**Background**

A small seller of hobby models wants a bare two-legged walking chassis for the desk. It fits each one with a shell to a customer's order, or sells it bare to adult builders. It stocks N20 micro gear motors in many ratios and wants its spares to fit.

**Goals**

- Walk forward unaided on a flat, hard table at 5 mm/s or more.
- Stay up when stopped at any point of a step.
- Run at 3 V, for about an hour on one set of common batteries.
- Carry a shell of 5 g, with places to fix it.
- Have an off switch that a fingertip reaches while it walks.

**Constraints**

- Size while walking: at most 55 mm long, 55 mm wide and 65 mm high.
- Mass with batteries, without shell: at most 35 g.
- Motor interface: gearbox 10 × 12 mm and 9 mm long; can 12 mm across, 10 mm over its flats, 15 mm long; D shaft 3 mm across, 2.5 mm over the flat, 9.3 mm long; two M1.6 threads 9 mm apart in the gearbox's face.
- Batteries come out only with a tool, and without taking the chassis apart.
- Dry rooms, 10 to 35 °C.
- Volume: 50 a year.
- Cost aim: material and bought parts under 15 euros a chassis.
- The maker is a small model workshop with a laser cutter, a bench lathe and mill, resin and filament printers, sheet and wire tools and a soldering bench. Moulders, casters, turned-part shops and fastener dealers supply it as needed.

The designer's answer:

Axes: x aft, y to the right, z up.

## What one step asks

The chassis should weigh about 27 g, or 32 g with a shell. At each step one foot carries all of it while the other swings past. Two cases set the sizes:

- **Walking.** Lifting 0.265 N on a 2.4 mm crank takes 0.64 mN·m. Friction at the worst point of a step dominates: I estimate 7 mN·m, or 8.3 with the shell.
- **A caught foot.** The motor stalls, and everything from gear to foot sees its full torque.

## Standing on one foot with one motor

| Choice | Taken | Alternative, and why it loses |
|---|---|---|
| Drive | one motor, two eccentrics half a turn apart | a motor per leg: 10 g more makes 37 g, over the limit, and the legs need synchronising |
| Balance | feet that reach under the body | plain feet end 10.4 mm short of the middle, so the body must sway, which needs another motion |
| Motor | upright, with a bevel pair | lying across: 33 mm with its shaft, against 24.9 mm between the legs; it also drives at one end only |
| Battery | one CR2032, 3 g | two AAA cells, about 23 g: 47 g in all |

Each leg hangs on an eccentric and slides on a fixed peg 13 mm below the crankshaft. The eccentric lifts and swings it at once. A foot rises 4.8 mm in theory, and about 3.8 mm after play.

The feet are keyed square to the legs. On free ankles the body would pitch and the feet would meet.

## Prongs that pass each other

The legs stand 13.65 mm from the middle. Each foot has two prongs that end 19 mm inboard of its ankle, so they pass the middle by 5.3 mm. The feet's prongs therefore overlap, and the lifted pair must clear the standing pair. They are 1.7 mm thick at the root but only 1.4 to 1.2 mm where they cross. I estimate 0.7 mm between them after sag and play.

An eye 2.4 mm thick with 0.3 mm of play would let a leg lean 7 degrees sideways. A guide on the hip, 24 to 32 mm below the crankshaft, holds each shank with 0.2 mm a side.

## Motor, torque and what breaks first

The 150:1 low-power 6 V winding turns at about 34 rpm on the cell. At an estimated 14 mm a turn, that is 8 mm/s. Twice the ratio would give 4 mm/s, too slow.

Crank torque: 8.3 mN·m needed at the peak; 9.4 rated and 37.5 stalled available.

At stall the eccentric pushes with 37.5 / 2.4 = 15.6 N. All the pieces below are PLA:

| Place | Working | Stress |
|---|---|---|
| Bevel tooth | 7.2 N × 1.9 / (3 × 1.5² / 6) | 12 MPa |
| Bearing post, left | (17.5 N from the leg + 5.3 N from the gear) × 10.6 / (2.2 × 7.4² / 6) | 12 MPa |
| Shank, below the thigh | 8 N × 25.2 / (2.4 × 4.4² / 6) | 26 MPa |
| Peg, at the yoke | 23.5 N × 2.3 / (π × 2.8³ / 32) | 25 MPa |

The peg is doubtful, because its layers lie across the bend. So is the shank: its 26 MPa leaves out the notch at the 0.4 mm fillet. Near a dead centre the stalled eccentric also pushes harder than 15.6 N; post, shank and peg must be worked out for that before release.

The bevels are 1:1, ten stub teeth of module 1.25, with 0.25 mm backlash. The pinion thrusts on the yoke's deck, not on the motor's bush.

## The motor as spine

No printed piece ties the hip to the yoke; the motor does. The yoke is screwed to its face and the hip is clamped on the can. The set screw runs in a steel nut, so no printed thread carries the clamp. A ledge on the cell holder reaches over the gearbox's face; if the screw eases, the hip still cannot slip down.

The head is an open box that slides down over the yoke's posts. A pad inside its right wall keeps the right leg on; the cam's cap keeps the left one on.

## Fifty a year at 15 euros

The aim allows 750 euros a year for material and bought parts, less than one simple mould. So the plastic pieces are filament prints, and the crankshaft runs directly in the printed posts with 0.15 mm radial play instead of in ball bearings. PLA prints crisply and softens only above 50 °C.

| Piece | Material | Process, and what it asks |
|---|---|---|
| Hip | PLA | printed shelf down, drilled |
| Yoke | PLA | printed on its back, so layers run up the posts; bores drilled |
| Head | PLA | printed rim down, so the post slots open upward; drilled |
| Bevel pinion, bevel wheel | PLA | printed on the hub, teeth up; back cone at 45 degrees |
| Crankshaft | PLA | printed upright for round journals, drilled |
| Cam | PLA | printed on its cap, drilled |
| Legs (2) | PLA | printed flat, drilled, eye reamed to 10 mm |
| Pegs (2) | PLA | printed standing, to come out round |
| Feet (2) | PLA | printed sole down, layers along the prongs; drilled |
| Cell holder | PLA | printed upright with supports, drilled |
| Contacts (2) | phosphor bronze | bent from 0.8 mm spring wire |

Bought: motor, cell, two-pole slide switch, screws, nut, insert, heat-shrink sleeves and wire. One 1.2 × 4 mm thread-forming screw serves seven places.

## Cell, switch and leads

The cell stands on edge behind the motor and slides in from the right. An M1.6 screw across the mouth locks it in. An open left side would leave the cell's edge bare, and a child who broke the frame there could swallow the cell. A guard closes it, only 0.8 mm thick round the rim, so that a driver still gets past to the head's left screw. The key that undoes the M1.6 screw also pushes the cell out, through a 2 mm hole in the guard. The switch sits askew under the holder with its slider aft, where nothing moves behind it. It breaks both poles.

The motor leads loop up in front and pass between gearbox and left leg to the switch. No lead crosses a moving joint.

## Assembly and service

1. Screw the yoke to the gearbox. Slide the hip and its nut up the can, and drive the set screw from the left.
2. Solder the cell leads to switch and contacts away from the PLA. Fit both to the holder, and screw it to the hip.
3. Push on the pinion. Drop the legs through their guides and glue in the pegs.
4. Lay the wheel in its rest. Push the crankshaft through from the right, then fit cam and head.
5. Fit the feet, solder the motor leads, and insert the cell and its screw.

A key still reaches the set screw through a hole in the left shank, when that foot is at its highest. A leg cannot be changed without breaking out its glued peg.

## Check against the brief

| Target | Verdict |
|---|---|
| 5 mm/s | to be tested; 8 mm/s estimated |
| Stays up in mid-step | to be tested; prongs pass the middle by 5.3 mm on either foot |
| 3 V | met, one cell |
| One hour | to be tested; 0.22 Ah / 0.03 A is 7 h on paper, but the draw is ten times the cell's steady rating; I expect about 1 h |
| 5 g shell | to be tested; two free lugs with 2.2 mm holes take it |
| Switch in reach | met; slider stands 3 mm out, aft |
| 55 × 55 × 65 mm | met; 44.5 long upright and under 50 as it rocks, 42.8 wide, about 55 high |
| 35 g | met by estimate, 27 g |
| Tool for the battery | met; one screw |
| N20 motor's interface | met; the yoke takes its face and threads with screws 9 mm apart, the hip its can in a 12.2 × 10.2 mm bore, the pinion its D shaft in a 3.2 mm one |
| 10 to 35 °C | warm end met, PLA softens only above 50 °C; cold end to be tested, as the cell's resistance rises |
| 15 euros | not shown; the parts must be priced for 50 a year before release; served by one motor, printing, plain bearings and a coin cell |

Weak spots still open:

- A prong breaks at about 4 N on its tip; a thicker one would eat into the 0.7 mm between the feet. The prongs must become spring-steel strips, sized for a jam.
- A jam at stall may snap a peg, or a prong that is caught by its tip. The pegs must be steel rod instead of PLA.
- Another 0.1 mm of wear a side in every joint leaves about 0.2 mm between the prongs. A long run must show how soon that comes; if early, the eyes and posts need bushes.

The gravest: full enclosure of the cell is missed. Its right edge stands 1.2 mm out of the mouth, behind one screw, so this is no toy for small children; one who breaks the printed frame there can swallow the cell. Before any chassis is sold, the mouth must have a cover, and a drop and a pull must show that the cell stays in. How the cover is held, and how it fits between the contacts, their leads and the right leg, has to be worked out; the model doesn't have it.

design.py (build123d, millimetres) builds the pieces and their assembly, and ends with product, the parts list, where each made piece names the folder of its shop programs. Its other words: bodies: what moves as one, the first standing still; joins: how the copies of a body hold; joints: a tree, each at 0 in the pose drawn; holds_by: the pair that keeps a setting, or hand, or load; flexible: thin and springy; loops: pins that close a linkage; couples: gears, screws, belts and cables; cables: drawn only; order: each copy with the way it comes from, and how far; show: about six seconds of the product at work; along: threaded on before the wire is fixed; yearly: how many are made in a year; spec: the ratings, loads, sizes and flows of such a product; drives: what moves each axis; balances: it walks, flies, swims or balances. Part 1 of 2:

FILE: design.py
"""A printed biped that one N20 gear motor walks on two eccentrics. It faces -x; its left leg is at -y."""
import math

from build123d import *


# Fits
RUN = 0.15  # play a side in the bearings, eyes and slots of the linkage
SLIDE = 0.2  # play a side of a leg in its guide
PUSH = 0.1  # play a side of what is pushed together; printed bores close up by most of it
ROOM = 0.2  # between pieces that only stand side by side
LEAD = 0.3  # lead-in chamfers
GLUE = 0.1  # play of a glued seat
WALL = 0.9  # two beads
CORNER = 0.4  # upright corners as the nozzle leaves them
DRILL_POINT = 118

# Blunt thread-forming screw 1.2 x 4 for ankles, cam, head and cell holder; its thread grips for 2 d and locks itself
TAPPER_HEAD_D, TAPPER_HEAD_H = 2.3, 0.8
TAPPER_D, TAPPER_PITCH, TAPPER_L, CROSS_L, CROSS_W = 1.2, 0.4, 4, 1.2, 0.3
PILOT_D, CLEAR_D, SPOT_D, TIP_ROOM = 0.95, 1.4, 2.7, 0.6  # its holes

# Linkage
THROW = 2.4  # eccentricity: a foot lifts twice this, less 1 of play, and its prongs pass 0.7 over the other's
PEG_DROP = 13  # crankshaft to pegs
LEG_L = 42.2  # eye to ankle
ANKLE_H = 3.5  # ankle to sole
MOTOR_DROP = 15  # crankshaft to the gearbox's face

CRANK_ANGLE = 15  # the left throw points forward, so far above level

# N20 gear motor, with the standard's face, D shaft and can
MOTOR_W, MOTOR_T = 12, 10
GEARBOX_L, CAN_L, END_CAP_L = 9, 15, 1.2
PLATE_T, PLATE_R, MID_PLATE_DROP = 0.9, 0.8, 4.8
PLATE_NOTCH_D = 1  # in both long edges of the bottom plate
PINION_WAY_D = 2.8  # through the middle plate
PILLAR_D, PILLAR_AT = 2.4, (-3.3, 4.2)
OUTPUT_D, OUTPUT_FLAT, OUTPUT_L, OUTPUT_ROUND = 3, 2.5, 9.3, 1
BOSS_D, BOSS_H, OUTPUT_PLAY = 3.9, 0.6, 0.06
SCREW_D, SCREW_PITCH, SCREW_L, SCREW_APART = 1.6, 0.35, 4, 9
SCREW_HEAD_D, SCREW_HEAD_H, SCREW_KEY = 3, 1.6, 1.5  # ISO 4762
REAR_BOSS_D, REAR_BOSS_H = 5, 1.2
TAG_W, TAG_T, TAG_L, TAG_APART, TAG_HOLE = 1.5, 0.3, 2, 7, 0.7
SPUR_MODULE, ARBOR_D = 0.15, 0.8
ARBOR_A, ARBOR_B, ARBOR_C = (2, 2.9), (-2, -2.9), (-1.2, 2.5)
SPUR_WHEELS = [  # arbor, teeth, depth of the underside below the face, width
    ((0, 0), 12, 8.1, 1), (ARBOR_C, 25, 7.9, 0.7), (ARBOR_C, 11, 7.2, 1.1), (ARBOR_A, 32, 6.9, 0.8),
    (ARBOR_A, 14, 6.1, 2.3), ((0, 0), 34, 4.6, 0.8), ((0, 0), 13, 3.8, 1.4), (ARBOR_B, 35, 3.6, 1.2)]
OUTPUT_TEETH, OUTPUT_WHEEL_DROP, OUTPUT_WHEEL_T = 38, 2.2, 1.1

# Hip
HIP_L, HIP_W, HIP_H, SHELF_T = 14, 40.6, 8, 1.8
SLEEVE_D, SLEEVE_T = 15, 12.6
GUIDE_W, GUIDE_R = 4.8, 1.2
RIB_T = 1.8
LUG_X, LUG_L, LUG_T, LUG_HOLE_D, LUG_HOLE_Z = 4.1, 3.8, 1.9, 2.2, 5.8
SEAT_H = 0.8  # step that the cell holder stands on
GRUB_D, GRUB_L, GRUB_KEY, GRUB_Z = 2.5, 5, 1.3, 3.6  # ISO 4026 M2.5; it can back out three turns before it meets the leg
NUT_FLATS, NUT_T = 5, 1.25  # its thin nut, ISO 4035
NUT_Y, TRAP_L = 9.4, 1.8  # the face that the nut bears on, and its trap beside the sleeve
BED_W, BED_H = 9.6, 4.5  # the nut's bed, which ties its pad to the sleeve
BAR_SCREW_Y, BAR_BOSS_L, BAR_BOSS_W = 10.8, 4.4, 3  # the cell holder's screws

# Yoke
POST_W, POST_IN, POST_OUT, POST_OVER, POST_R = 7.4, 9.9, 12.1, 4.2, 1.5
DECK_T, DECK_FRONT, DECK_RISE = 4.4, 4.5, 3
DECK_FILLET, SCREW_GRIP, SCREW_HOLE_D = 2.5, 2.6, 1.8
EAR_FRONT, EAR_DROP = 2.6, 0.6
RIDGE_H = 0.6  # V that locates the head sideways
REST_L, REST_H, REST_DROP, REST_GAP = 1.6, 3, 2.7, 0.3  # rest that holds the wheel in line until the shaft is in
PEG_D, PEG_L, PEG_SEAT = 2.8, 9, 4.8

# Head
HEAD_L, HEAD_H, HEAD_OVER = 22, 10.4, 6.3
HEAD_LEFT, HEAD_RIGHT = 18.3, 16.7  # the left bay is wider, for the cam's cap
HEAD_WALL, GEAR_BAY_W = 1.3, 19.2
WEAR_PAD_DROP = 3  # pad inside the right wall that keeps the leg upright, from the rim
TAB_T, TAB_W, TAB_SCREW_H = 1.5, 3.2, 4.8  # tabs behind the posts, and their screws above the gearbox

# Bevel pair, 1:1
TEETH, MODULE = 10, 1.25
PRESSURE_ANGLE, ADDENDUM, DEDENDUM, BACKLASH, FACE_W = 20, 0.8, 1, 0.25, 3  # stub teeth
HUB_D = 7
END_PLAY = 0.1  # of the wheel at its post, and of the pinion at the deck and at the crankshaft
NOSE_BASE_D, NOSE_TIP_D = 5, 2  # the pinion's nose
WHEEL_TURN = 13  # from the wheel's flat to a tooth space

# Crankshaft and cam
SHAFT_D = 4.6
JOURNAL_D, KEY_FLAT, KEY_L = 3.6, 1.2, 2.4  # left end, its flat from the axis, and its depth in the cam
ECCENTRIC_D = 9.7
CAP_D, CAP_T = 13, 1.4

# Leg
LEG_Y, LEG_T, LEG_W = 13.65, 2.4, 12.2
THIGH_L, THIGH_R, SHANK_W, SHANK_R = 20.5, 3.4, 4.4, 0.4
SLOT_L, RIM_WALL, RIM_H = 9.4, 1.4, 2
TENON_L = 2.5  # the shank's square end, past the ankle
KEY_HOLE_D = 1.8  # lets the key through to the set screw when the left foot is at its highest

# Foot
FOOT_L, RAIL_W, RAIL_T = 30, 6.4, 2
PRONG_L, PRONG_W = 15.8, 2.3
PRONG_ROOT_T, PRONG_T, PRONG_TIP_T, PRONG_ROOT_L = 1.7, 1.4, 1.2, 5  # thinner where the other foot's prong passes over it
SOCKET_L, SOCKET_W, SOCKET_OVER = 7.4, 5.4, 2.9
PAD_L, PAD_H, PAD_R, PAD_T = 3.4, 3, 1, 0.6
WELL_DEPTH = 0.6  # for the head of the ankle's screw
CRUSH_R, CRUSH_H, CRUSH_GRIP = 0.5, 0.2, 0.02  # crush ribs in the mortise: they leave the foot no play to pitch in

# Coin cell, IEC size 2032, and its holder: a closed frame that the cell slides into from the right
CELL_D, CELL_T, CELL_CAN_T, CELL_EDGE, CELL_POLE_D, CELL_SEAL_D, CELL_SEAL_T = 20, 3.2, 2.9, 0.4, 17.6, 18.5, 0.1
CELL_X, CELL_H = 11.2, 12.2  # behind the motor's axis, above the holder's underside
BAR_FRONT, BAR_H = 7.9, 4.1
COLLAR_FRONT, COLLAR_IN, COLLAR_OUT = 1, 17.3, 21.4
CRADLE_LEFT, CRADLE_H, BACK_T = 7.8, 4.7, 2.4
FRAME_LEFT, FRAME_RIGHT, FRAME_NECK, FRAME_H = 4.4, 8.8, 15, 24.6
CELL_PLAY, MOUTH = 0.3, 0.6  # round the cell's rim, and the lead-in at the slot's mouth
GUARD_T, EJECT_D = 0.8, 2  # guard round the cell's left edge, clear of the head's left screw; the keeper's key pushes the cell out through its hole
BOSS_FOOT, BACK_BOSS_W = 7, 6.2  # bosses on both walls, for the contacts and the keeper
LEDGE_W, LEDGE_T = 8, 1.6  # it reaches over the gearbox's face, so that the hip cannot slip down the can
GROOVE_W, GROOVE_DEPTH, GROOVE_END = 1.2, 1.5, 3.8  # room for the contacts to spring in
KEEPER_L, KEEPER_ANGLE = 10, 55  # ISO 4762 M1.6 across the mouth, in both walls; backed out of the cell's way it still fills its insert
INSERT_D, INSERT_L = 2.6, 3  # heat-set insert; its knurl is 2.9 across
INSERT_HOLE_D, INSERT_HOLE_L = 2.5, 3.3  # 0.4 under the knurl, with a shoulder

# Contact: a hairpin of spring wire. One leg sits in a hole; the other is the ramp that the cell rides up
WIRE_D, WIRE_R, WIRE_HOLE_D = 0.8, 1.2, 0.9
CONTACT_X, CONTACT_Y = 2.3, 9  # where the springing leg begins, from the cell's middle
ANCHOR_L, BLADE_ROOT, BLADE_ANGLE, LIP_ANGLE, LIP_L = 5.2, 1.6, 2, 20, 1.6
BLADE_FREE = 4  # degrees of preload: 0.6 mm and 1.6 N on the cell

# Switch: it sits askew in a pocket under the holder, with its slider aft
SWITCH_X, SWITCH_Y, SWITCH_TURN = 14.8, -8, -56
SWITCH_L, SWITCH_W, SWITCH_H = 10, 5, 3.4
SLIDER_W, SLIDER_OUT, SLIDER_IN, SLIDER_TRAVEL = 1.6, 3, 1, 2
POCKET_T, POCKET_STOP_H = 1.2, 1.2  # its walls, and the step that the switch stops on
POCKET_AFT_L, POCKET_FORE_L, POCKET_FLOOR_L = 4, 6.6, 8.2
SWITCH_TAG_W, SWITCH_TAG_APART, SWITCH_TAG_DROP, SWITCH_TAG_OUT, SWITCH_TAG_IN, SWITCH_TAG_EYE = 1, 2.5, 1.1, 8.4, 2.2, (1.2, 0.45)
SHRINK_D, SHRINK_L = 2.1, 5
SHRINK_GRIP = 0.02
JOINT_SLEEVE_L = 3.2  # over the cell leads' solder joints

# Leads: the motor's loop up in front and pass inside the left leg (x, y, height above the hip's underside)
MOTOR_LEAD_D = 0.9
CELL_LEAD_D = 0.6
LEFT_LEAD_WAY = [
    (-3.7, -3.8, -8), (-7, -4.3, -6), (-9.6, -5, -2), (-11.2, -5.7, 1.8), (-11.8, -6.4, 5), (-11.3, -7, 8), (-9.5, -7.7, 10.3), (-6.7, -8.3, 11.3),
    (-3, -8.9, 11.5), (3, -9.5, 10.9), (7.5, -10.5, 9.8), (12.2, -11.8, 7.7), (15.8, -13.4, 5.6), (19.2, -15.4, 3.7)]
RIGHT_LEAD_WAY = [
    (-3.5, 2, -8.4), (-6.2, 0, -8.1), (-8.5, -1.6, -6.9), (-10, -2.6, -4.9), (-10.8, -3.6, -1.7), (-10.9, -5.1, 2.4), (-10.3, -6.9, 6.4), (-8.9, -8.4, 9.2),
    (-6.4, -9.4, 10.8), (-3.1, -10, 11.2), (2.8, -10.6, 10.6), (7, -11.5, 9.6), (11.7, -12.8, 7.4), (15.1, -14.4, 5.3), (18.1, -16.6, 3.6)]
PLUS_LEAD_WAY = [(14.7, 10.3, 10.5), (14.7, 9.3, 6.4), (14.5, 9.3, 3), (13.6, 8.2, 1), (11.8, 6, 0.7), (10, 3.6, 1), (9.9, 1.6, 1)]
MINUS_LEAD_WAY = [(7.6, 10.6, 12), (7.3, 9.3, 9), (7.4, 8, 6.3), (7.4, 7.2, 3.7), (7.5, 6, 1.8), (7.6, 3.9, 1.1), (7.8, 1.2, 1)]


def sin(degrees):
    return math.sin(math.radians(degrees))


def cos(degrees):
    return math.cos(math.radians(degrees))


# Worked out
EYE_X, EYE_RISE = THROW * cos(CRANK_ANGLE), THROW * sin(CRANK_ANGLE)
LEFT_LEAN, RIGHT_LEAN = (math.degrees(math.atan(EYE_X / (PEG_DROP + rise))) for rise in (EYE_RISE, -EYE_RISE))
SHAFT_Z = EYE_RISE + (LEG_L + ANKLE_H) * cos(RIGHT_LEAN) + FOOT_L / 2 * sin(RIGHT_LEAN)
MOTOR_Z = SHAFT_Z - MOTOR_DROP
HIP_Z = MOTOR_Z - GEARBOX_L - HIP_H
HOLDER_Z = HIP_Z + SHELF_T + SEAT_H
LEG_OUT = LEG_Y + LEG_T / 2
GAP_W = LEG_T + 2 * SLIDE
LUG_Y = (HIP_W - LUG_T) / 2
PEG_H = MOTOR_DROP - PEG_DROP
WALL_Y = (GEAR_BAY_W / 2 + POST_OUT) / 2
ECCENTRIC_IN, ECCENTRIC_OUT = POST_OUT + RUN, LEG_OUT + SLIDE
ECCENTRIC_T = ECCENTRIC_OUT - ECCENTRIC_IN
PITCH_R = MODULE * TEETH / 2
CONE = PITCH_R / cos(45)
TOE = 1 - FACE_W / CONE
TOE_DEPTH = TOE * (PITCH_R + DEDENDUM * MODULE * sin(45))  # a gear's front face from the apex
TAB_SCREW_Y = POST_OUT - TAB_W / 2
BAR_SCREW_Z = SHELF_T + SEAT_H + BAR_H / 2
CAM_WEB = ECCENTRIC_T + CAP_T - KEY_L - TAPPER_HEAD_H
EYE_D = ECCENTRIC_D + 2 * RUN
GRUB_HOLE_D, GRUB_Y = GRUB_D + 2 * PUSH, MOTOR_W / 2 + GRUB_L
KEY_HOLE_DROP = THROW + SHAFT_Z - HIP_Z - GRUB_Z
CELL_FRONT, CELL_BACK = (CELL_X + side * (CELL_T / 2 + ROOM) for side in (-1, 1))
BOSS_FRONT = MOTOR_T / 2 + ROOM
BOSS_BACK = 2 * CELL_X - BOSS_FRONT
BAR_SEAT = CELL_FRONT - TAPPER_HEAD_H - PUSH  # the holder's screws are sunk out of the cell's way
ANKLE_HOLE_L, YOKE_PILOT_L, HIP_PILOT_L, SHAFT_PILOT_L = (TAPPER_L + TIP_ROOM - grip for grip in (0, TAB_T, BAR_SEAT - HIP_L / 2, CAM_WEB))
KEEPER_R = CELL_D / 2 + ROOM + SCREW_D / 2
KEEPER_Y, KEEPER_Z = KEEPER_R * cos(KEEPER_ANGLE), CELL_H + KEEPER_R * sin(KEEPER_ANGLE)
PEG_HOLE_D = PEG_D + GLUE
ANCHOR_X, ANCHOR_HOLE_L = CONTACT_X + 2 * WIRE_R, FRAME_RIGHT - CONTACT_Y + ANCHOR_L
BLADE_L = (CONTACT_X - (CELL_T + WIRE_D) / 2 - 2 * WIRE_R * (1 - cos(BLADE_ANGLE))) / sin(BLADE_ANGLE)

ON = (Align.CENTER, Align.CENTER, Align.MIN)
UNDER = (Align.CENTER, Align.CENTER, Align.MAX)
SIDES = (-1, 1)


def across(y):
    """The plane at y that faces -y, with x and z as its axes."""
    return Plane.XZ.offset(-y)


def behind(x, y, z):
    """The plane through this point that faces aft."""
    return Plane((x, y, z), x_dir=(0, 1, 0), z_dir=(1, 0, 0))


def flatted(diameter, over_flats):
    """The can's section: a circle with two flats."""
    with BuildSketch() as section:
        Circle(diameter / 2)
        Rectangle(over_flats, 2 * diameter, mode=Mode.INTERSECT)
    return section.sketch


def dee(diameter, flat):
    """A D section with its flat toward +x, so far from the axis."""
    with BuildSketch() as section:
        Circle(diameter / 2)
        with Locations((flat, 0)):
            Rectangle(diameter, diameter, align=(Align.MIN, Align.CENTER), mode=Mode.SUBTRACT)
    return section.sketch


def post_outline(width, height):
    """A bearing post seen along the shaft, from its foot up."""
    with BuildSketch() as outline:
        Rectangle(width, height, align=(Align.CENTER, Align.MIN))
        fillet(outline.vertices().group_by(Axis.Y)[-1], POST_R)
    return outline.sketch


def drilled(diameter, depth):
    """What a twist drill takes out, down from z = 0."""
    point = diameter / 2 / math.tan(math.radians(DRILL_POINT / 2))
    with BuildPart() as hole:
        with BuildSketch(Plane.XZ):
            Polygon((0, 0), (0, -depth - point), (diameter / 2, -depth), (diameter / 2, 0), align=None)
        revolve(axis=Axis.Z)
    return hole.part


def make_hip():
    """Origin: the underside, on the motor's axis."""
    with BuildPart() as hip:
        with BuildSketch():
            RectangleRounded(HIP_L, HIP_W, CORNER)
        extrude(amount=SHELF_T)
        with BuildSketch():  # motor sleeve and leg guides
            add(flatted(SLEEVE_D, SLEEVE_T))
            with GridLocations(0, 2 * LEG_Y, 1, 2):
                RectangleRounded(HIP_L, GUIDE_W, GUIDE_R)
            with Locations(((SLEEVE_T - RIB_T) / 2, 0)):  # rib that carries the cell's weight in to the sleeve
                Rectangle(RIB_T, 2 * LEG_Y)
        extrude(amount=HIP_H)
        with GridLocations(2 * LUG_X, 2 * LUG_Y, 2, 2):  # lugs for the cell holder and a shell
            Box(LUG_L, LUG_T, HIP_H, align=ON)
        chamfer([e for e in hip.edges().group_by(Axis.Z)[-1] if abs(e.center().Y) > COLLAR_IN], LEAD)
        seat_in, seat_out = LEG_Y + GUIDE_W / 2, LUG_Y - LUG_T / 2
        with Locations(*[(LUG_X, side * (seat_in + seat_out) / 2, SHELF_T) for side in SIDES]):
            Box(LUG_L, seat_out - seat_in, SEAT_H, align=ON)
        with Locations(*[((HIP_L - BAR_BOSS_L) / 2, side * BAR_SCREW_Y) for side in SIDES]):  # bosses for the cell holder
            Box(BAR_BOSS_L, BAR_BOSS_W, BAR_SCREW_Z + BAR_BOSS_W / 2, align=ON)
        with BuildSketch():  # the nut's bed
            Rectangle(BED_W, LEG_Y, align=(Align.CENTER, Align.MAX))
        extrude(amount=BED_H)
        with BuildSketch(across(-NUT_Y)):  # the pad that the nut bears on
            Rectangle(BED_W, GRUB_Z + NUT_FLATS / 2, align=(Align.CENTER, Align.MIN))
        extrude(amount=LEG_Y - NUT_Y)
        with BuildSketch(across(-NUT_Y)):  # its trap, open above
            with Locations((0, GRUB_Z)):
                RegularPolygon(NUT_FLATS / 2 + PUSH, 6, major_radius=False)
                Rectangle((NUT_FLATS + 2 * PUSH) / cos(30), HIP_H, align=(Align.CENTER, Align.MIN))
        extrude(amount=-TRAP_L, mode=Mode.SUBTRACT)
        with BuildSketch():  # bore for the N20 can
            add(flatted(MOTOR_W + 2 * PUSH, MOTOR_T + 2 * PUSH))
        extrude(amount=HIP_H, mode=Mode.SUBTRACT)
        chamfer(hip.edges(Select.LAST).group_by(Axis.Z)[-1], LEAD)
        with BuildSketch():
            with GridLocations(0, 2 * LEG_Y, 1, 2):
                RectangleRounded(HIP_L - 2 * WALL, GAP_W, GUIDE_R - WALL)
        extrude(amount=HIP_H, mode=Mode.SUBTRACT)
        for side in SIDES:
            with BuildSketch(across(side * LUG_Y)):
                with Locations((-LUG_X, LUG_HOLE_Z), (LUG_X, LUG_HOLE_Z)):
                    Circle(LUG_HOLE_D / 2)
            extrude(amount=LUG_T / 2, both=True, mode=Mode.SUBTRACT)
        with BuildSketch(across(0)):  # way for the set screw and its key, on through the guide's outer wall
            with Locations((0, GRUB_Z)):
                Circle(GRUB_HOLE_D / 2)
        extrude(amount=LEG_Y + GUIDE_W / 2, mode=Mode.SUBTRACT)
        with Locations(*[behind(HIP_L / 2, side * BAR_SCREW_Y, BAR_SCREW_Z) for side in SIDES]):
            add(drilled(PILOT_D, HIP_PILOT_L), mode=Mode.SUBTRACT)
    return hip.part


def make_yoke():
    """Origin: the middle of the face that sits on the gearbox."""
    top, inner = MOTOR_DROP + POST_OVER, MOTOR_W / 2 + PUSH
    with BuildPart() as yoke:
        with BuildSketch(across(0)):
            add(post_outline(POST_W, top))
        extrude(amount=POST_OUT, both=True)
        with BuildSketch(Plane.YZ) as bay:  # room for the gears
            with Locations((0, DECK_T)):
                Rectangle(2 * POST_IN, top, align=(Align.CENTER, Align.MIN))
            fillet(bay.vertices().group_by(Axis.Y)[0], DECK_FILLET)
        extrude(amount=POST_W, both=True, mode=Mode.SUBTRACT)
        with BuildSketch(Plane.YZ.offset(-DECK_FRONT)):  # the deck's front
            Rectangle(2 * POST_OUT, DECK_T, align=(Align.CENTER, Align.MIN))
        extrude(amount=DECK_FRONT - POST_W / 2)
        with BuildSketch(Plane.YZ.offset(-DECK_FRONT)):  # its underside rises beside the gearbox
            Polygon((inner, 0), (POST_OUT, 0), (POST_OUT, DECK_RISE), align=None)
            mirror(about=Plane.YZ)
        extrude(amount=DECK_FRONT - EAR_FRONT, mode=Mode.SUBTRACT)
        with BuildSketch(Plane.YZ.offset(-EAR_FRONT)):  # ears that clock the gearbox and carry the pegs
            Polygon((inner, 0), (inner, LEAD - EAR_DROP), (inner + LEAD, -EAR_DROP), (POST_OUT, -EAR_DROP), (POST_OUT, 0), align=None)
            mirror(about=Plane.YZ)
        extrude(amount=EAR_FRONT + POST_W / 2)
        with BuildSketch(Plane.XY.offset(DECK_T)):
            with Locations((-POST_W / 2, -WALL_Y), (-POST_W / 2, WALL_Y)):
                Polygon((0, -RIDGE_H), (0, RIDGE_H), (-RIDGE_H, 0), align=None)
        extrude(amount=MOTOR_DROP - DECK_T)
        with Locations((0, 0, DECK_T)):  # N20 face: boss, two M1.6 and a trough for their heads
            Hole(BOSS_D / 2 + ROOM)
            with GridLocations(0, SCREW_APART, 1, 2):
                Hole(SCREW_HOLE_D / 2)
        with BuildSketch(Plane.XY.offset(SCREW_GRIP)):
            SlotCenterToCenter(SCREW_APART, SCREW_HEAD_D + 2 * ROOM, rotation=90)
        extrude(amount=DECK_T - SCREW_GRIP, mode=Mode.SUBTRACT)
        with Locations((0, REST_L / 2 - POST_IN, MOTOR_DROP - REST_DROP)):  # the wheel's rest
            Box(POST_W, REST_L, REST_H, align=UNDER)
        hub_r, cone_y = HUB_D / 2 + REST_GAP, HUB_D / 2 - 2 * PITCH_R
        with BuildSketch(Plane.XY.offset(MOTOR_DROP)):
            Polygon((0, -POST_IN), (hub_r, -POST_IN), (hub_r, cone_y), (hub_r + REST_L, cone_y + REST_L), (0, cone_y + REST_L), align=None)
        revolve(axis=Axis((0, 0, MOTOR_DROP), (0, 1, 0)), mode=Mode.SUBTRACT)
        for face, journal in ((POST_OUT, SHAFT_D), (-POST_IN, JOURNAL_D)):  # bearings; the shaft enters both from the right
            with Locations(Plane((0, face, MOTOR_DROP), z_dir=(0, 1, 0))):
                CounterSinkHole(journal / 2 + RUN, journal / 2 + RUN + LEAD, POST_OUT - POST_IN + ROOM, 90)
        for side in SIDES:
            with Locations(Plane((0, side * POST_OUT, PEG_H), z_dir=(0, side, 0))):
                add(drilled(PEG_HOLE_D, PEG_SEAT), mode=Mode.SUBTRACT)
            with Locations(behind(POST_W / 2, side * TAB_SCREW_Y, TAB_SCREW_H)):
                add(drilled(PILOT_D, YOKE_PILOT_L), mode=Mode.SUBTRACT)
    return yoke.part


def make_head():
    """Origin: on the crankshaft's axis, in the middle of the gear bay."""
    bottom, middle, width = HEAD_OVER - HEAD_H, (HEAD_RIGHT - HEAD_LEFT) / 2, HEAD_LEFT + HEAD_RIGHT
    front, groove = -POST_W / 2 - ROOM, RIDGE_H + PUSH
    screw_z, tab_in, wall_in = TAB_SCREW_H - MOTOR_DROP, POST_OUT - TAB_W, GEAR_BAY_W / 2
    with BuildPart() as head:
        with BuildSketch(Plane.XY.offset(bottom)):
            with Locations((0, middle)):
                RectangleRounded(HEAD_L, width, CORNER)
                Rectangle(HEAD_L - 2 * HEAD_WALL, width - 2 * HEAD_WALL, mode=Mode.SUBTRACT)
            with GridLocations(0, 2 * WALL_Y, 1, 2):
                Rectangle(HEAD_L - HEAD_WALL, POST_OUT - wall_in)
        extrude(amount=HEAD_H)
        with BuildSketch(Plane.YZ):  # wear pad for the right leg
            wall, pad, top = HEAD_RIGHT - HEAD_WALL, LEG_OUT + SLIDE, HEAD_OVER - WEAR_PAD_DROP
            Polygon((wall, bottom), (wall, top), (pad, top - (wall - pad)), (pad, bottom + (wall - pad)), align=None)
        extrude(amount=HEAD_L / 2 - HEAD_WALL, both=True)
        with BuildSketch(across(0)):  # slots for the posts, which lie against their rear walls
            with Locations((-ROOM / 2, bottom)):
                add(post_outline(POST_W + ROOM, POST_OVER - bottom))
            Polygon((front, bottom), (front, bottom + LEAD), (front - LEAD, bottom), align=None)
        extrude(amount=POST_OUT, both=True, mode=Mode.SUBTRACT)
        with BuildSketch(Plane.XY.offset(bottom)):  # grooves for the posts' ridges
            with Locations((-POST_W / 2, -WALL_Y), (-POST_W / 2, WALL_Y)):
                Rectangle(groove / cos(45), groove / cos(45), rotation=45)
        extrude(amount=LEAD - bottom, mode=Mode.SUBTRACT)
        with BuildSketch(Plane.YZ.offset(POST_W / 2)):  # tabs that are screwed to the yoke
            Polygon((wall_in, bottom), (tab_in, bottom - TAB_T), (tab_in, screw_z - TAB_W / 2), (POST_OUT, screw_z - TAB_W / 2), (POST_OUT, bottom), align=None)
            with Locations((TAB_SCREW_Y, screw_z)):
                Circle(CLEAR_D / 2, mode=Mode.SUBTRACT)
            mirror(about=Plane.YZ)
        extrude(amount=TAB_T)
        chamfer(head.edges().group_by(Axis.Z)[0].group_by(Axis.X)[0], LEAD)
    return head.part


def tooth_space(share):
    """The space between two bevel teeth, square to the pitch cone at this share of its length (Tredgold's involute)."""
    base = CONE * cos(PRESSURE_ANGLE)

    def involute(radius):
        angle = math.acos(min(base / radius, 1))
        return math.tan(angle) - angle

    def flank(radius):
        angle = (math.pi * MODULE + BACKLASH) / (4 * CONE) + involute(radius) - involute(CONE)
        return share * radius * math.sin(angle), share * (radius * math.cos(angle) - CONE)

    root, start, pitch, tip = (flank(r) for r in (CONE - DEDENDUM * MODULE, base, CONE + MODULE / 10, CONE + 1.2 * MODULE))
    with BuildSketch(Plane((share * PITCH_R, 0, -share * PITCH_R), x_dir=(0, 1, 0), z_dir=(1, 0, -1))) as space:
        with BuildLine():
            Polyline((0, root[1]), root, start)
            ThreePointArc(start, pitch, tip)
            Line(tip, (0, tip[1]))
            mirror(about=Plane.YZ)
        make_face()
    return space.sketch


def bevel_gear(back, first_space):
    """Teeth and hub, with the apex at the origin and the hub's end at z = -back."""
    tip, root = (Vector(PITCH_R + h * cos(45), h * sin(45) - PITCH_R) for h in (ADDENDUM * MODULE, -DEDENDUM * MODULE))
    with BuildPart() as space:
        loft([tooth_space(TOE - 0.15), tooth_space(1.15)], ruled=True)
    with BuildPart() as gear:
        with BuildSketch(Plane.XZ):
            Polygon((0, -back), (HUB_D / 2 - LEAD, -back), (HUB_D / 2, LEAD - back), (HUB_D / 2, HUB_D / 2 - 2 * PITCH_R),
                    tip, tip * TOE, (root.X * TOE, -TOE_DEPTH), (0, -TOE_DEPTH), align=None)
        revolve(axis=Axis.Z)
        with PolarLocations(0, TEETH, first_space):
            add(space.part, mode=Mode.SUBTRACT)
    return gear.part


def make_bevel_pinion():
    """The teeth thrust its hub on the deck; its nose stops under the crankshaft, so that it cannot fall into the mesh."""
    back = MOTOR_DROP - DECK_T - END_PLAY
    with BuildPart() as pinion:
        add(bevel_gear(back, 90))
        with Locations((0, 0, -TOE_DEPTH)):
            Cone(NOSE_BASE_D / 2, NOSE_TIP_D / 2, TOE_DEPTH - SHAFT_D / 2 - END_PLAY, align=ON)
        with BuildSketch(Plane.XY.offset(-back)):  # for the N20 D shaft, which does not bottom
            add(dee(OUTPUT_D + 2 * PUSH, OUTPUT_FLAT - OUTPUT_D / 2 + PUSH))
        extrude(amount=OUTPUT_L - DECK_T - END_PLAY + TIP_ROOM, mode=Mode.SUBTRACT)
        chamfer(pinion.faces().sort_by(Axis.Z)[0].inner_wires()[0].edges(), LEAD)
    return pinion.part


def make_bevel_wheel():
    back = POST_IN - END_PLAY  # the teeth thrust it against the left post
    with BuildPart() as wheel:
        add(bevel_gear(back, -WHEEL_TURN))
        with BuildSketch(Plane.XY.offset(-back)):
            add(dee(SHAFT_D + 2 * PUSH, JOURNAL_D / 2 + PUSH))
        extrude(amount=back, mode=Mode.SUBTRACT)
        chamfer([edge for face in wheel.faces().filter_by(Plane.XY) for mouth in face.inner_wires() for edge in mouth.edges()], LEAD)
    return wheel.part


def make_crankshaft():
    """Along z, from the left end at -z to the right eccentric; the origin is the gears' apex."""
    with BuildPart() as shaft:
        with Locations((THROW, 0, ECCENTRIC_IN)):
            Cylinder(ECCENTRIC_D / 2, LEG_OUT - ECCENTRIC_IN, align=ON)
        chamfer(shaft.edges().filter_by(GeomType.CIRCLE), LEAD / 3)
        with Locations((0, 0, ECCENTRIC_IN)):
            Cylinder(SHAFT_D / 2, ECCENTRIC_IN + POST_IN - ROOM, align=UNDER)
        chamfer(shaft.edges().sort_by(Axis.Z)[0], LEAD)
        Cylinder(JOURNAL_D / 2, ECCENTRIC_IN + KEY_L, align=UNDER)
        for flat, shoulder in ((JOURNAL_D / 2, TOE_DEPTH), (KEY_FLAT, ECCENTRIC_IN - PUSH)):  # for the wheel and the cam
            with Locations((flat, 0, -shoulder)):
                Box(SHAFT_D, SHAFT_D, 2 * ECCENTRIC_OUT, align=(Align.MIN, Align.CENTER, Align.MAX), mode=Mode.SUBTRACT)
        chamfer(shaft.edges().group_by(Axis.Z)[0], LEAD)
        with Locations(Plane((0, 0, -ECCENTRIC_IN - KEY_L), z_dir=(0, 0, -1))):  # for the cam's screw
            add(drilled(PILOT_D, SHAFT_PILOT_L), mode=Mode.SUBTRACT)
    return shaft.part


def make_cam():
    """The left eccentric. Origin: on the crankshaft's axis, at the inner face."""
    with BuildPart() as cam:
        with Locations((-THROW, 0, 0)):
            Cylinder(ECCENTRIC_D / 2, ECCENTRIC_T, align=UNDER)
        with Locations((-THROW, 0, -ECCENTRIC_T)):
            Cylinder(CAP_D / 2, CAP_T, align=UNDER)
        with BuildSketch():  # the shaft bottoms in this bore
            add(dee(JOURNAL_D + 2 * PUSH, KEY_FLAT + PUSH))
        extrude(amount=-KEY_L, mode=Mode.SUBTRACT)
        with Locations(Plane((0, 0, -ECCENTRIC_T - CAP_T), z_dir=(0, 0, -1))):
            CounterBoreHole(CLEAR_D / 2, SPOT_D / 2, TAPPER_HEAD_H)
        chamfer(cam.faces().sort_by(Axis.Z)[-1].edges(), LEAD / 2)
        chamfer(cam.faces().sort_by(Axis.Z)[0].outer_wire().edges(), LEAD)
    return cam.part


def make_leg():
    """Origin: the eye's middle on the inner face; the ankle lies toward -y, the rim toward +z."""
    slot_w = PEG_D + 2 * RUN
    with BuildPart() as leg:
        with BuildSketch() as outline:
            Rectangle(LEG_W, THIGH_L, align=(Align.CENTER, Align.MAX))
            fillet(outline.vertices().group_by(Axis.Y)[0], THIGH_R)
            Circle(LEG_W / 2)
            Rectangle(SHANK_W, LEG_L + TENON_L, align=(Align.CENTER, Align.MAX))
            fillet(outline.vertices().group_by(Axis.Y)[1].sort_by_distance((0, -THIGH_L))[:2], SHANK_R)
        extrude(amount=LEG_T)
        chamfer(leg.edges().group_by(Axis.Y)[0], LEAD)
        with BuildSketch(Plane.XY.offset(LEG_T)):
            with Locations((0, -PEG_DROP)):
                SlotOverall(SLOT_L + 2 * RIM_WALL, slot_w + 2 * RIM_WALL, rotation=90)
        extrude(amount=RIM_H)
        with BuildSketch():
            with Locations((0, -PEG_DROP)):
                SlotOverall(SLOT_L, slot_w, rotation=90)
            with Locations((0, -LEG_L)):
                Circle(PILOT_D / 2)
            with Locations((0, -KEY_HOLE_DROP)):
                Circle(KEY_HOLE_D / 2)
        extrude(amount=LEG_T + RIM_H, mode=Mode.SUBTRACT)
        with Locations((0, 0, LEG_T)):  # the eye
            CounterSinkHole(EYE_D / 2, EYE_D / 2 + LEAD, LEG_T, 90)
    return leg.part


def make_peg():
    with BuildPart() as peg:
        Cylinder(PEG_D / 2, PEG_L, align=ON)
        chamfer(peg.edges().filter_by(GeomType.CIRCLE), LEAD)
    return peg.part


def make_foot():
    """Origin: the ankle, in the middle of the leg; the prongs point to +y. The shank is a tenon in its socket, which keys it square."""
    root, mortise_l = RAIL_W / 2, SHANK_W + 2 * (CRUSH_H - CRUSH_GRIP)
    with BuildPart() as foot:
        with BuildSketch(Plane.XY.offset(-ANKLE_H)) as rail:
            Rectangle(FOOT_L, RAIL_W)
            fillet(rail.vertices().group_by(Axis.Y)[0], CORNER)
        extrude(amount=RAIL_T)
        with BuildSketch(*[behind(side * (FOOT_L - PRONG_W) / 2, root, -ANKLE_H) for side in SIDES]):  # prongs
            Polygon((0, 0), (PRONG_L, 0), (PRONG_L, PRONG_TIP_T), (PRONG_ROOT_L, PRONG_T), (0, PRONG_ROOT_T), align=None)
        extrude(amount=PRONG_W / 2, both=True)
        fillet(foot.edges().filter_by(Axis.Z).group_by(Axis.Y)[-1], CORNER)
        with BuildSketch(Plane.XY.offset(-ANKLE_H)):
            RectangleRounded(SOCKET_L, SOCKET_W, CORNER)
        extrude(amount=ANKLE_H + SOCKET_OVER)
        with BuildSketch(across(-SOCKET_W / 2)):  # pad over the screw's hole
            RectangleRounded(PAD_L, PAD_H, PAD_R)
        extrude(amount=PAD_T)
        with Locations((0, -PUSH, -TENON_L)):  # mortise: the shank stands on its floor, and the screw draws it to the inner cheek
            Box(mortise_l, LEG_T + 2 * PUSH, TENON_L + SOCKET_OVER, align=ON, mode=Mode.SUBTRACT)
        chamfer(foot.faces().sort_by(Axis.Z)[-1].inner_wires()[0].edges(), LEAD)
        with Locations(*[(side * (SHANK_W / 2 - CRUSH_GRIP + CRUSH_R), 0, -TENON_L) for side in SIDES]):
            Cylinder(CRUSH_R, TENON_L + SOCKET_OVER - LEAD, align=ON)
        with Locations(Plane((0, SOCKET_W / 2 - WELL_DEPTH, 0), z_dir=(0, 1, 0))):
            Cylinder(SPOT_D / 2, WELL_DEPTH, align=ON, mode=Mode.SUBTRACT)
            add(drilled(CLEAR_D, ANKLE_HOLE_L), mode=Mode.SUBTRACT)
    return foot.part


def switch_pocket():
    """In the switch's own axes: a channel that takes its inner end and the thumb's force. The holder's underside is its roof."""
    end, inner, depth = -SWITCH_L / 2 - POCKET_T, SWITCH_W / 2 + GLUE, SWITCH_H + 2 * GLUE
    with BuildPart() as pocket:
        with Locations((end, 0, -depth)):
            Box(POCKET_FLOOR_L, 2 * inner, POCKET_T, align=(Align.MIN, Align.CENTER, Align.MAX))
            Box(POCKET_T, 2 * inner, POCKET_STOP_H, align=(Align.MIN, Align.CENTER, Align.MIN))
        for side, length in zip(SIDES, (POCKET_FORE_L, POCKET_AFT_L)):
            with BuildSketch():
                Polygon(*[(end + x, side * (inner + y)) for x, y in (
                    (0, 0), (length - LEAD, 0), (length, LEAD), (length, POCKET_T), (0, POCKET_T))][::side], align=None)
            extrude(amount=-depth - POCKET_T)
    return pocket.part


def make_cell_holder():
    """Origin: level with the bar's underside, on the motor's axis."""
    back, slot_w, seat_r = CELL_BACK + BACK_T, CELL_BACK - CELL_FRONT, CELL_D / 2 + CELL_PLAY
    ledge = MOTOR_Z - HOLDER_Z + ROOM
    with BuildPart() as holder:
        with BuildSketch() as bar:  # bar with a collar for each rear lug
            with Locations(((BAR_FRONT + CELL_FRONT) / 2, 0)):
                Rectangle(CELL_FRONT - BAR_FRONT, 2 * COLLAR_OUT)
            with Locations(*[((COLLAR_FRONT + CELL_FRONT) / 2, side * (COLLAR_IN + COLLAR_OUT) / 2) for side in SIDES]):
                Rectangle(CELL_FRONT - COLLAR_FRONT, COLLAR_OUT - COLLAR_IN)
            fillet(bar.vertices(), CORNER)
            with Locations(*[(HIP_L / 2, side * (FRAME_RIGHT + LEG_OUT) / 2) for side in SIDES]):  # pads that bear on the hip
                Rectangle(BAR_FRONT - HIP_L / 2, LEG_OUT - FRAME_RIGHT, align=(Align.MIN, Align.CENTER))
            with Locations((LUG_X, -LUG_Y), (LUG_X, LUG_Y)):
                Rectangle(LUG_L + 2 * ROOM, LUG_T + 2 * ROOM, mode=Mode.SUBTRACT)
        extrude(amount=BAR_H)
        with BuildSketch(Plane.YZ.offset(BAR_FRONT)) as frame:  # cradle, both walls and the roof that ties them
            Polygon((-CRADLE_LEFT, 0), (FRAME_RIGHT, 0), (FRAME_RIGHT, FRAME_H), (-FRAME_LEFT, FRAME_H), (-FRAME_LEFT, FRAME_NECK), (-CRADLE_LEFT, CRADLE_H), align=None)
            fillet(frame.vertices().group_by(Axis.Y)[-1].sort_by(Axis.X)[0], POST_R)
        extrude(amount=back - BAR_FRONT)
        with BuildSketch(Plane.YZ.offset(BAR_FRONT)):  # guard that closes the left side
            with Locations((0, CELL_H + CELL_PLAY)):
                Circle(seat_r + GUARD_T)
                Rectangle(CELL_D, 2 * CELL_D, align=(Align.MIN, Align.CENTER), mode=Mode.SUBTRACT)
        extrude(amount=back - BAR_FRONT)
        with BuildSketch(across(FRAME_RIGHT)):  # front boss: under a thumb it leans on the gearbox
            Polygon((BAR_FRONT, BOSS_FOOT), (BAR_FRONT, ledge + LEDGE_T), (BOSS_FRONT, ledge + LEDGE_T), (BOSS_FRONT, BOSS_FOOT + BAR_FRONT - BOSS_FRONT), align=None)
        extrude(amount=FRAME_RIGHT + FRAME_LEFT)
        with Locations((BOSS_FRONT, 0, ledge)):  # ledge
            Box(BOSS_FRONT - POST_W / 2 - ROOM, LEDGE_W, LEDGE_T, align=(Align.MAX, Align.CENTER, Align.MIN))
        with BuildSketch(across(FRAME_RIGHT)):  # back boss
            Polygon((back, BOSS_FOOT), (BOSS_BACK, BOSS_FOOT + BOSS_BACK - back), (BOSS_BACK, FRAME_H), (back, FRAME_H), align=None)
        extrude(amount=BACK_BOSS_W)
        with Locations(Pos(SWITCH_X, SWITCH_Y) * Rot(0, 0, SWITCH_TURN)):
            add(switch_pocket())
        with BuildSketch(Plane.YZ.offset(CELL_FRONT)):  # slot for a 2032 cell
            with Locations((0, CELL_H + CELL_PLAY)):
                Circle(seat_r)
                Rectangle(CELL_D, 2 * seat_r, align=(Align.MIN, Align.CENTER))
        extrude(amount=slot_w, mode=Mode.SUBTRACT)
        with BuildSketch(across(0)):  # hole in the guard, to push the cell out
            with Locations((CELL_X, CELL_H)):
                Circle(EJECT_D / 2)
        extrude(amount=CELL_D, mode=Mode.SUBTRACT)
        with BuildSketch(Plane((CELL_X, FRAME_RIGHT, BAR_H))):  # its mouth
            Trapezoid(slot_w + 2 * MOUTH, MOUTH, 45, rotation=180, align=(Align.CENTER, Align.MIN))
        extrude(amount=FRAME_NECK, mode=Mode.SUBTRACT)
        with BuildSketch(Plane((CELL_X, FRAME_RIGHT, CELL_H), x_dir=(1, 0, 0), z_dir=(0, -1, 0))):  # grooves for the contacts
            floor = slot_w / 2 + GROOVE_DEPTH
            Polygon((-floor, -GROOVE_W / 2), (floor, -GROOVE_W / 2), (floor, GROOVE_W / 2), (0, GROOVE_W / 2 + floor), (-floor, GROOVE_W / 2), align=None)
        extrude(amount=FRAME_RIGHT + GROOVE_END, mode=Mode.SUBTRACT)
        with Locations(*[Plane((CELL_X + side * ANCHOR_X, FRAME_RIGHT, CELL_H), z_dir=(0, 1, 0)) for side in SIDES]):  # their holes
            add(drilled(WIRE_HOLE_D, ANCHOR_HOLE_L), mode=Mode.SUBTRACT)
        with Locations(*[behind(CELL_FRONT, side * BAR_SCREW_Y, BAR_H / 2) for side in SIDES]):
            CounterBoreHole(CLEAR_D / 2, SPOT_D / 2, CELL_FRONT - BAR_SEAT, CELL_FRONT - HIP_L / 2)
        with Locations(behind(BOSS_BACK, KEEPER_Y, KEEPER_Z)):  # for the keeper screw and its insert
            CounterBoreHole(SCREW_HOLE_D / 2, INSERT_HOLE_D / 2, INSERT_HOLE_L, BOSS_BACK - BAR_FRONT)
    return holder.part


def make_contact():
    """Origin: the cell's middle; the wire lies in the plane z = 0, on the +x side of the cell."""
    with BuildPart() as contact:
        with BuildLine() as middle:
            anchor = Line((ANCHOR_X, CONTACT_Y - ANCHOR_L), (ANCHOR_X, CONTACT_Y))
            turn = JernArc(anchor @ 1, anchor % 1, WIRE_R, 180)
            root = PolarLine(turn @ 1, BLADE_ROOT, direction=turn % 1)
            rise = JernArc(root @ 1, root % 1, WIRE_R, -BLADE_ANGLE)
            blade = PolarLine(rise @ 1, BLADE_L, direction=rise % 1)
            crest = JernArc(blade @ 1, blade % 1, WIRE_R, LIP_ANGLE)
            PolarLine(crest @ 1, LIP_L, direction=crest % 1)
        with BuildSketch(Plane(anchor @ 0, z_dir=anchor % 0)):
            Circle(WIRE_D / 2)
        sweep(path=middle.wire())
    return contact.part


# The bought gear motor. Origin of all its parts: the middle of the gearbox's face.
def spur_outline(teeth):  # straight flanks
    pitch_r, step = SPUR_MODULE * teeth / 2, 360 / teeth
    tooth = [(-1.2, -0.32), (1, -0.12), (1, 0.12), (-1.2, 0.32)]
    with BuildSketch() as outline:
        Polygon(*[((pitch_r + h * SPUR_MODULE) * cos((k + a) * step), (pitch_r + h * SPUR_MODULE) * sin((k + a) * step))
                  for k in range(teeth) for h, a in tooth], align=None)
    return outline.sketch


def make_gearbox_frame():
    with BuildPart() as frame:
        for drop in (0, MID_PLATE_DROP, GEARBOX_L - PLATE_T):
            with BuildSketch(Plane.XY.offset(-drop)):
                RectangleRounded(MOTOR_T, MOTOR_W, PLATE_R)
                if drop == MID_PLATE_DROP:
                    with Locations(ARBOR_A):
                        Circle(PINION_WAY_D / 2, mode=Mode.SUBTRACT)
                if drop > MID_PLATE_DROP:
                    with GridLocations(MOTOR_T, 0, 2, 1):
                        Circle(PLATE_NOTCH_D / 2, mode=Mode.SUBTRACT)
            extrude(amount=-PLATE_T)
        with Locations(PILLAR_AT, (-PILLAR_AT[0], -PILLAR_AT[1])):
            Cylinder(PILLAR_D / 2, GEARBOX_L, align=UNDER)
        Cylinder(BOSS_D / 2, BOSS_H, align=ON)
        with BuildSketch(Plane.XY.offset(-PLATE_T)):
            Circle((OUTPUT_D + OUTPUT_PLAY) / 2)
            with GridLocations(0, SCREW_APART, 1, 2):
                Circle(SCREW_D / 2)
        extrude(amount=PLATE_T + BOSS_H, mode=Mode.SUBTRACT)
    return frame.part


def make_gearbox_wheels():  # the motor's pinion and the four wheels up to the output, as one
    with BuildPart() as wheels:
        for arbor, teeth, drop, width in SPUR_WHEELS:
            with BuildSketch(Plane.XY.offset(-drop)):
                with Locations(arbor):
                    add(spur_outline(teeth))
            extrude(amount=width)
        for arbor, low, high in ((ARBOR_A, GEARBOX_L - PLATE_T, PLATE_T), (ARBOR_B, MID_PLATE_DROP, PLATE_T), (ARBOR_C, GEARBOX_L - PLATE_T, MID_PLATE_DROP + PLATE_T)):
            with Locations((*arbor, -low)):
                Cylinder(ARBOR_D / 2, low - high, align=ON)
    return wheels.part


def make_output_shaft():
    with BuildPart() as shaft:
        with BuildSketch(Plane.XY.offset(-OUTPUT_WHEEL_DROP)):
            add(spur_outline(OUTPUT_TEETH))
        extrude(amount=OUTPUT_WHEEL_T)
        with Locations((0, 0, -OUTPUT_WHEEL_DROP)):
            Cylinder(OUTPUT_D / 2, OUTPUT_WHEEL_DROP + OUTPUT_ROUND, align=ON)
        with BuildSketch():
            add(dee(OUTPUT_D, OUTPUT_FLAT - OUTPUT_D / 2))
        extrude(amount=OUTPUT_L)
        chamfer(shaft.faces().sort_by(Axis.Z)[-1].edges(), LEAD / 2)
    return shaft.part


def make_motor_can():
    with BuildPart() as can:
        with BuildSketch(Plane.XY.offset(-GEARBOX_L)):
            add(flatted(MOTOR_W, MOTOR_T))
        extrude(amount=END_CAP_L - CAN_L)
    return can.part


def make_motor_end_cap():
    with BuildPart() as cap:
        with BuildSketch(Plane.XY.offset(-GEARBOX_L - CAN_L)):
            add(flatted(MOTOR_W, MOTOR_T))
        extrude(amount=END_CAP_L)
        with Locations((0, 0, -GEARBOX_L - CAN_L)):
            Cylinder(REAR_BOSS_D / 2, REAR_BOSS_H, align=UNDER)
    return cap.part


def make_motor_terminal():
    """Origin: its root on the end cap."""
    with BuildPart() as terminal:
        with BuildSketch(Plane.XZ) as outline:
            Rectangle(TAG_W, TAG_L, align=(Align.CENTER, Align.MAX))
            fillet(outline.vertices().group_by(Axis.Y)[0], CORNER)
            with Locations((0, TAG_W / 2 - TAG_L)):
                Circle(TAG_HOLE / 2, mode=Mode.SUBTRACT)
        extrude(amount=TAG_T / 2, both=True)
    return terminal.part


# The bought cell. Origin of its parts: the middle of the can's flat face, which is plus.
def make_cell_can():
    with BuildPart() as can:
        Cylinder(CELL_D / 2, CELL_CAN_T, align=ON)
        fillet(can.edges().filter_by(GeomType.CIRCLE), CELL_EDGE)
    return can.part


def make_cell_seal():
    with BuildPart() as seal:
        with BuildSketch(Plane.XY.offset(CELL_CAN_T)):
            Circle(CELL_SEAL_D / 2)
            Circle(CELL_POLE_D / 2, mode=Mode.SUBTRACT)
        extrude(amount=CELL_SEAL_T)
    return seal.part


def make_cell_pole():
    with BuildPart() as pole:
        with Locations((0, 0, CELL_CAN_T)):
            Cylinder(CELL_POLE_D / 2, CELL_T - CELL_CAN_T, align=ON)
        fillet(pole.edges().sort_by(Axis.Z)[-1], (CELL_T - CELL_CAN_T) / 2)
    return pole.part


# The bought switch. Origin of its parts: the middle of its top, with the slider on the +y side.
def make_switch_body():
    with BuildPart() as body:
        Box(SWITCH_L, SWITCH_W, SWITCH_H, align=UNDER)
        fillet(body.edges().filter_by(Axis.Z), CORNER)
        with Locations((0, SWITCH_W / 2, -SWITCH_H / 2)):
            Box(SLIDER_W + SLIDER_TRAVEL, SLIDER_IN, SLIDER_W + PUSH, align=(Align.CENTER, Align.MAX, Align.CENTER), mode=Mode.SUBTRACT)
    return body.part


def make_switch_slider():
    with BuildPart() as slider:
        with Locations((-SLIDER_TRAVEL / 2, SWITCH_W / 2 - SLIDER_IN, -SWITCH_H / 2)):
            Box(SLIDER_W, SLIDER_IN + SLIDER_OUT, SLIDER_W, align=(Align.CENTER, Align.MIN, Align.CENTER))
        chamfer(slider.edges().group_by(Axis.Y)[-1], LEAD)
    return slider.part


def switch_tag(length):
    """Origin: its root; it points to +x, and has a solder eye near its tip."""
    with BuildPart() as tag:
        with BuildSketch() as outline:
            Rectangle(length, SWITCH_TAG_W, align=(Align.MIN, Align.CENTER))
            fillet(outline.vertices().group_by(Axis.X)[-1], CORNER)
            with Locations((length - SWITCH_TAG_W, 0)):
                SlotOverall(*SWITCH_TAG_EYE, mode=Mode.SUBTRACT)
        extrude(amount=TAG_T / 2, both=True)
    return tag.part


def make_switch_output_tag():
    return switch_tag(SWITCH_TAG_OUT)


def make_switch_input_tag():
    return switch_tag(SWITCH_TAG_IN)

def shrunk_sleeve(length, lead=0):
    """On a switch tag, and on the lead of this diameter that lies under it."""
    with BuildPart() as sleeve:
        with BuildSketch(Plane.YZ):
            Circle(SHRINK_D / 2)
        extrude(amount=length)
        fillet(sleeve.edges().filter_by(GeomType.CIRCLE), LEAD / 2 if lead else LEAD)
        with BuildSketch(Plane.YZ):
            Rectangle(SWITCH_TAG_W - 2 * SHRINK_GRIP, TAG_T - 2 * SHRINK_GRIP)
            if lead:
                with Locations((0, -(TAG_T + lead) / 2)):
                    Circle((lead + PUSH) / 2)
        extrude(amount=length, mode=Mode.SUBTRACT)
    return sleeve.part


def make_shrink_sleeve():
    return shrunk_sleeve(SHRINK_L)


def make_joint_sleeve():
    return shrunk_sleeve(JOINT_SLEEVE_L, CELL_LEAD_D)


def cap_screw(length):
    with BuildPart() as screw:
        Cylinder(SCREW_HEAD_D / 2, SCREW_HEAD_H, align=ON)
        Cylinder(SCREW_D / 2, length, align=UNDER)
        chamfer(screw.edges().sort_by(Axis.Z)[0], SCREW_PITCH / 2)
        with BuildSketch(Plane.XY.offset(SCREW_HEAD_H)):
            RegularPolygon(SCREW_KEY / 2, 6, major_radius=False)
        extrude(amount=-SCREW_HEAD_H / 2, mode=Mode.SUBTRACT)
    return screw.part


def make_yoke_screw():
    return cap_screw(SCREW_L)


def make_keeper_screw():
    return cap_screw(KEEPER_L)


def make_insert():
    with BuildPart() as insert:
        Cylinder(INSERT_D / 2, INSERT_L, align=UNDER)
        Hole(SCREW_D / 2)
    return insert.part


def make_set_screw():
    with BuildPart() as screw:
        Cylinder(GRUB_D / 2, GRUB_L, align=UNDER)
        chamfer(screw.edges().sort_by(Axis.Z)[0], LEAD)
        with BuildSketch():
            RegularPolygon(GRUB_KEY / 2, 6, major_radius=False)
        extrude(amount=-GRUB_KEY, mode=Mode.SUBTRACT)
    return screw.part


def make_set_screw_nut():
    with BuildPart() as nut:
        with BuildSketch():
            RegularPolygon(NUT_FLATS / 2, 6, major_radius=False)
            Circle(GRUB_D / 2, mode=Mode.SUBTRACT)
        extrude(amount=NUT_T)
    return nut.part


def make_tapping_screw():
    with BuildPart() as screw:
        Cylinder(TAPPER_HEAD_D / 2, TAPPER_HEAD_H, align=ON)
        fillet(screw.edges().sort_by(Axis.Z)[-1], CORNER)
        Cylinder(TAPPER_D / 2, TAPPER_L, align=UNDER)
        chamfer(screw.edges().sort_by(Axis.Z)[0], TAPPER_PITCH / 2)
        with BuildSketch(Plane.XY.offset(TAPPER_HEAD_H)):
            Rectangle(CROSS_L, CROSS_W)
            Rectangle(CROSS_W, CROSS_L)
        extrude(amount=-TAPPER_HEAD_H / 2, mode=Mode.SUBTRACT)
    return screw.part


# Places. The right side is the left one turned half round about the motor's axis.
LEFT, RIGHT = Rot(0, 0, 0), Rot(0, 0, 180)
AT_MOTOR = Pos(0, 0, MOTOR_Z)
AT_APEX = Pos(0, 0, SHAFT_Z)
AT_CRANK = AT_APEX * Rot(0, CRANK_ANGLE, 0) * Rot(-90, 0, 0)
AT_PINION = AT_APEX * Rot(0, 0, WHEEL_TURN - CRANK_ANGLE)
AT_EYES = [side * Pos(-EYE_X, -LEG_Y, SHAFT_Z + rise) * Rot(0, -lean, 0) for side, rise, lean in ((LEFT, EYE_RISE, LEFT_LEAN), (RIGHT, -EYE_RISE, RIGHT_LEAN))]
AT_FEET = [eye * Pos(0, 0, -LEG_L) for eye in AT_EYES]
AT_PEG = Pos(0, PEG_SEAT - POST_OUT, SHAFT_Z - PEG_DROP) * Rot(90, 0, 0)
AT_GRUB = Pos(0, -GRUB_Y, HIP_Z + GRUB_Z) * Rot(90, 0, 0)
AT_CELL = Pos(CELL_X + CELL_T / 2, 0, HOLDER_Z + CELL_H) * Rot(0, -90, 0)
AT_CONTACTS = [Pos(CELL_X, 0, HOLDER_Z + CELL_H) * Rot(0, turn, 0) for turn in (0, 180)]  # 1 behind the cell, 2 in front
AT_KEEPER = behind(BOSS_BACK, KEEPER_Y, HOLDER_Z + KEEPER_Z).location
AT_SWITCH = Pos(SWITCH_X, SWITCH_Y, HOLDER_Z) * Rot(0, 0, SWITCH_TURN)
AT_OUTPUT_TAGS = [AT_SWITCH * Pos(SWITCH_L / 2, side * SWITCH_TAG_APART / 2, -SWITCH_TAG_DROP) for side in SIDES]
AT_INPUT_TAGS = [AT_SWITCH * Pos(-SWITCH_L / 2, side * SWITCH_TAG_APART / 2, -SWITCH_TAG_DROP) * RIGHT for side in SIDES]
AT_TERMINALS = [AT_MOTOR * Pos(0, side * TAG_APART / 2, -GEARBOX_L - CAN_L) for side in SIDES]
AT_TAPPERS = [  # 1 and 2 ankles, 3 cam, 4 and 5 head, 6 and 7 cell holder
    *[foot * Pos(0, SOCKET_W / 2 - WELL_DEPTH, 0) * Rot(-90, 0, 0) for foot in AT_FEET],
    AT_CRANK * Pos(0, 0, -ECCENTRIC_IN - KEY_L - CAM_WEB) * Rot(180, 0, 0),
    *[behind(POST_W / 2 + TAB_T, side * TAB_SCREW_Y, MOTOR_Z + TAB_SCREW_H).location for side in SIDES],
    *[behind(BAR_SEAT, side * BAR_SCREW_Y, HIP_Z + BAR_SCREW_Z).location for side in SIDES]]
PINK = "#e6b4b4 plastic"


def point(place, x=0, y=0, z=0):
    return list((place * Pos(x, y, z)).position)


def lead(diameter, start, way, end):
    """A lead from one solder joint to another, by points whose heights count from the hip's underside."""
    points = [start, *[(x, y, HIP_Z + z) for x, y, z in way], *end]
    ways = [(Vector(b) - Vector(a)).normalized() for a, b in zip([points[0], *points], [*points[1:], points[-1]])]
    return {"d": diameter, "finish": PINK, "through": [["frame", list(p), list(w)] for p, w in zip(points, ways)]}


def motor_lead(terminal, way, tag):
    """From a motor terminal to one of the switch's output tags."""
    return lead(MOTOR_LEAD_D, point(terminal, -TAG_W / 2, 0, TAG_W / 2 - TAG_L), way, [point(tag, SWITCH_TAG_OUT - SWITCH_TAG_W, 0, MOTOR_LEAD_D / 2)])


def cell_lead(contact, way, tag):
    """From a contact's bend down the holder's right edge, and through a sleeve to one of the switch's input tags."""
    under_tag = [point(tag, x, 0, -(TAG_T + CELL_LEAD_D) / 2) for x in (JOINT_SLEEVE_L, SWITCH_TAG_IN - SWITCH_TAG_W)]
    return lead(CELL_LEAD_D, point(contact, CONTACT_X + WIRE_R, CONTACT_Y + WIRE_R + (WIRE_D + CELL_LEAD_D) / 2), way, under_tag)


if __name__ == "__main__":
    leg, foot, peg, tapper, contact = make_leg(), make_foot(), make_peg(), make_tapping_screw(), make_contact()
    assembly = Compound(children=[
        Pos(0, 0, HIP_Z) * make_hip(),  # Hip-1
        AT_MOTOR * make_yoke(),  # Yoke-1
        AT_APEX * make_head(),  # Head-1
        AT_MOTOR * make_gearbox_frame(),  # Gearbox frame-1
        AT_MOTOR * make_gearbox_wheels(),  # Gearbox wheels-1
        AT_MOTOR * make_motor_can(),  # Motor can-1
        AT_MOTOR * make_motor_end_cap(),  # Motor end cap-1
        *[place * make_motor_terminal() for place in AT_TERMINALS],  # Motor terminal
        AT_PINION * Pos(0, 0, -MOTOR_DROP) * make_output_shaft(),  # Output shaft-1
        *[AT_MOTOR * Pos(0, side * SCREW_APART / 2, SCREW_GRIP) * make_yoke_screw() for side in SIDES],  # Yoke screw
        AT_GRUB * make_set_screw(),  # Set screw-1
        AT_GRUB * Pos(0, 0, NUT_Y - GRUB_Y - NUT_T) * make_set_screw_nut(),  # Set screw nut-1
        AT_PINION * make_bevel_pinion(),  # Bevel pinion-1
        AT_CRANK * make_bevel_wheel(),  # Bevel wheel-1
        AT_CRANK * make_crankshaft(),  # Crankshaft-1
        AT_CRANK * Pos(0, 0, -ECCENTRIC_IN) * make_cam(),  # Cam-1
        *[side * AT_PEG * peg for side in (LEFT, RIGHT)],  # Peg
        *[eye * Pos(0, LEG_T / 2, 0) * Rot(90, 0, 0) * leg for eye in AT_EYES],  # Leg
        *[place * foot for place in AT_FEET],  # Foot
        *[place * tapper for place in AT_TAPPERS],  # Tapping screw
        Pos(0, 0, HOLDER_Z) * make_cell_holder(),  # Cell holder-1
        *[place * contact for place in AT_CONTACTS],  # Contact
        AT_KEEPER * make_insert(),  # Insert-1
        AT_KEEPER * make_keeper_screw(),  # Keeper screw-1
        AT_CELL * make_cell_can(),  # Cell can-1
        AT_CELL * make_cell_seal(),  # Cell seal-1
        AT_CELL * make_cell_pole(),  # Cell pole-1
        AT_SWITCH * make_switch_body(),  # Switch body-1
        AT_SWITCH * make_switch_slider(),  # Switch slider-1
        *[place * make_switch_output_tag() for place in AT_OUTPUT_TAGS],  # Switch output tag
        *[place * make_switch_input_tag() for place in AT_INPUT_TAGS],  # Switch input tag
        *[place * make_shrink_sleeve() for place in AT_OUTPUT_TAGS],  # Shrink sleeve
        *[place * make_joint_sleeve() for place in AT_INPUT_TAGS],  # Joint sleeve
    ])

GEAR_MOTOR = "micro metal gear motor N20, 150:1, low power, 6 V, 85 rpm, 0.36 A stalled"
CELL = "lithium coin and small cell CR2032, 3 V, 0.22 Ah"
SOLD_VOLTS, SOLD_RPM, SOLD_STALL, SOLD_STALL_AMPS = 6, 85, 0.12, 0.36
VOLTS, CELL_OHMS, WALK_AMPS = 3, 10, 0.03  # the motor runs at half its rated voltage
MOTOR_OHMS = SOLD_VOLTS / SOLD_STALL_AMPS
MOTOR_STALL = SOLD_STALL * VOLTS / (MOTOR_OHMS + CELL_OHMS) / SOLD_STALL_AMPS  # 0.037 N m
MOTOR_SPEED = SOLD_RPM * 360 / 60 * (VOLTS - WALK_AMPS * (MOTOR_OHMS + CELL_OHMS)) / (SOLD_VOLTS - WALK_AMPS * MOTOR_OHMS)  # 34 rpm
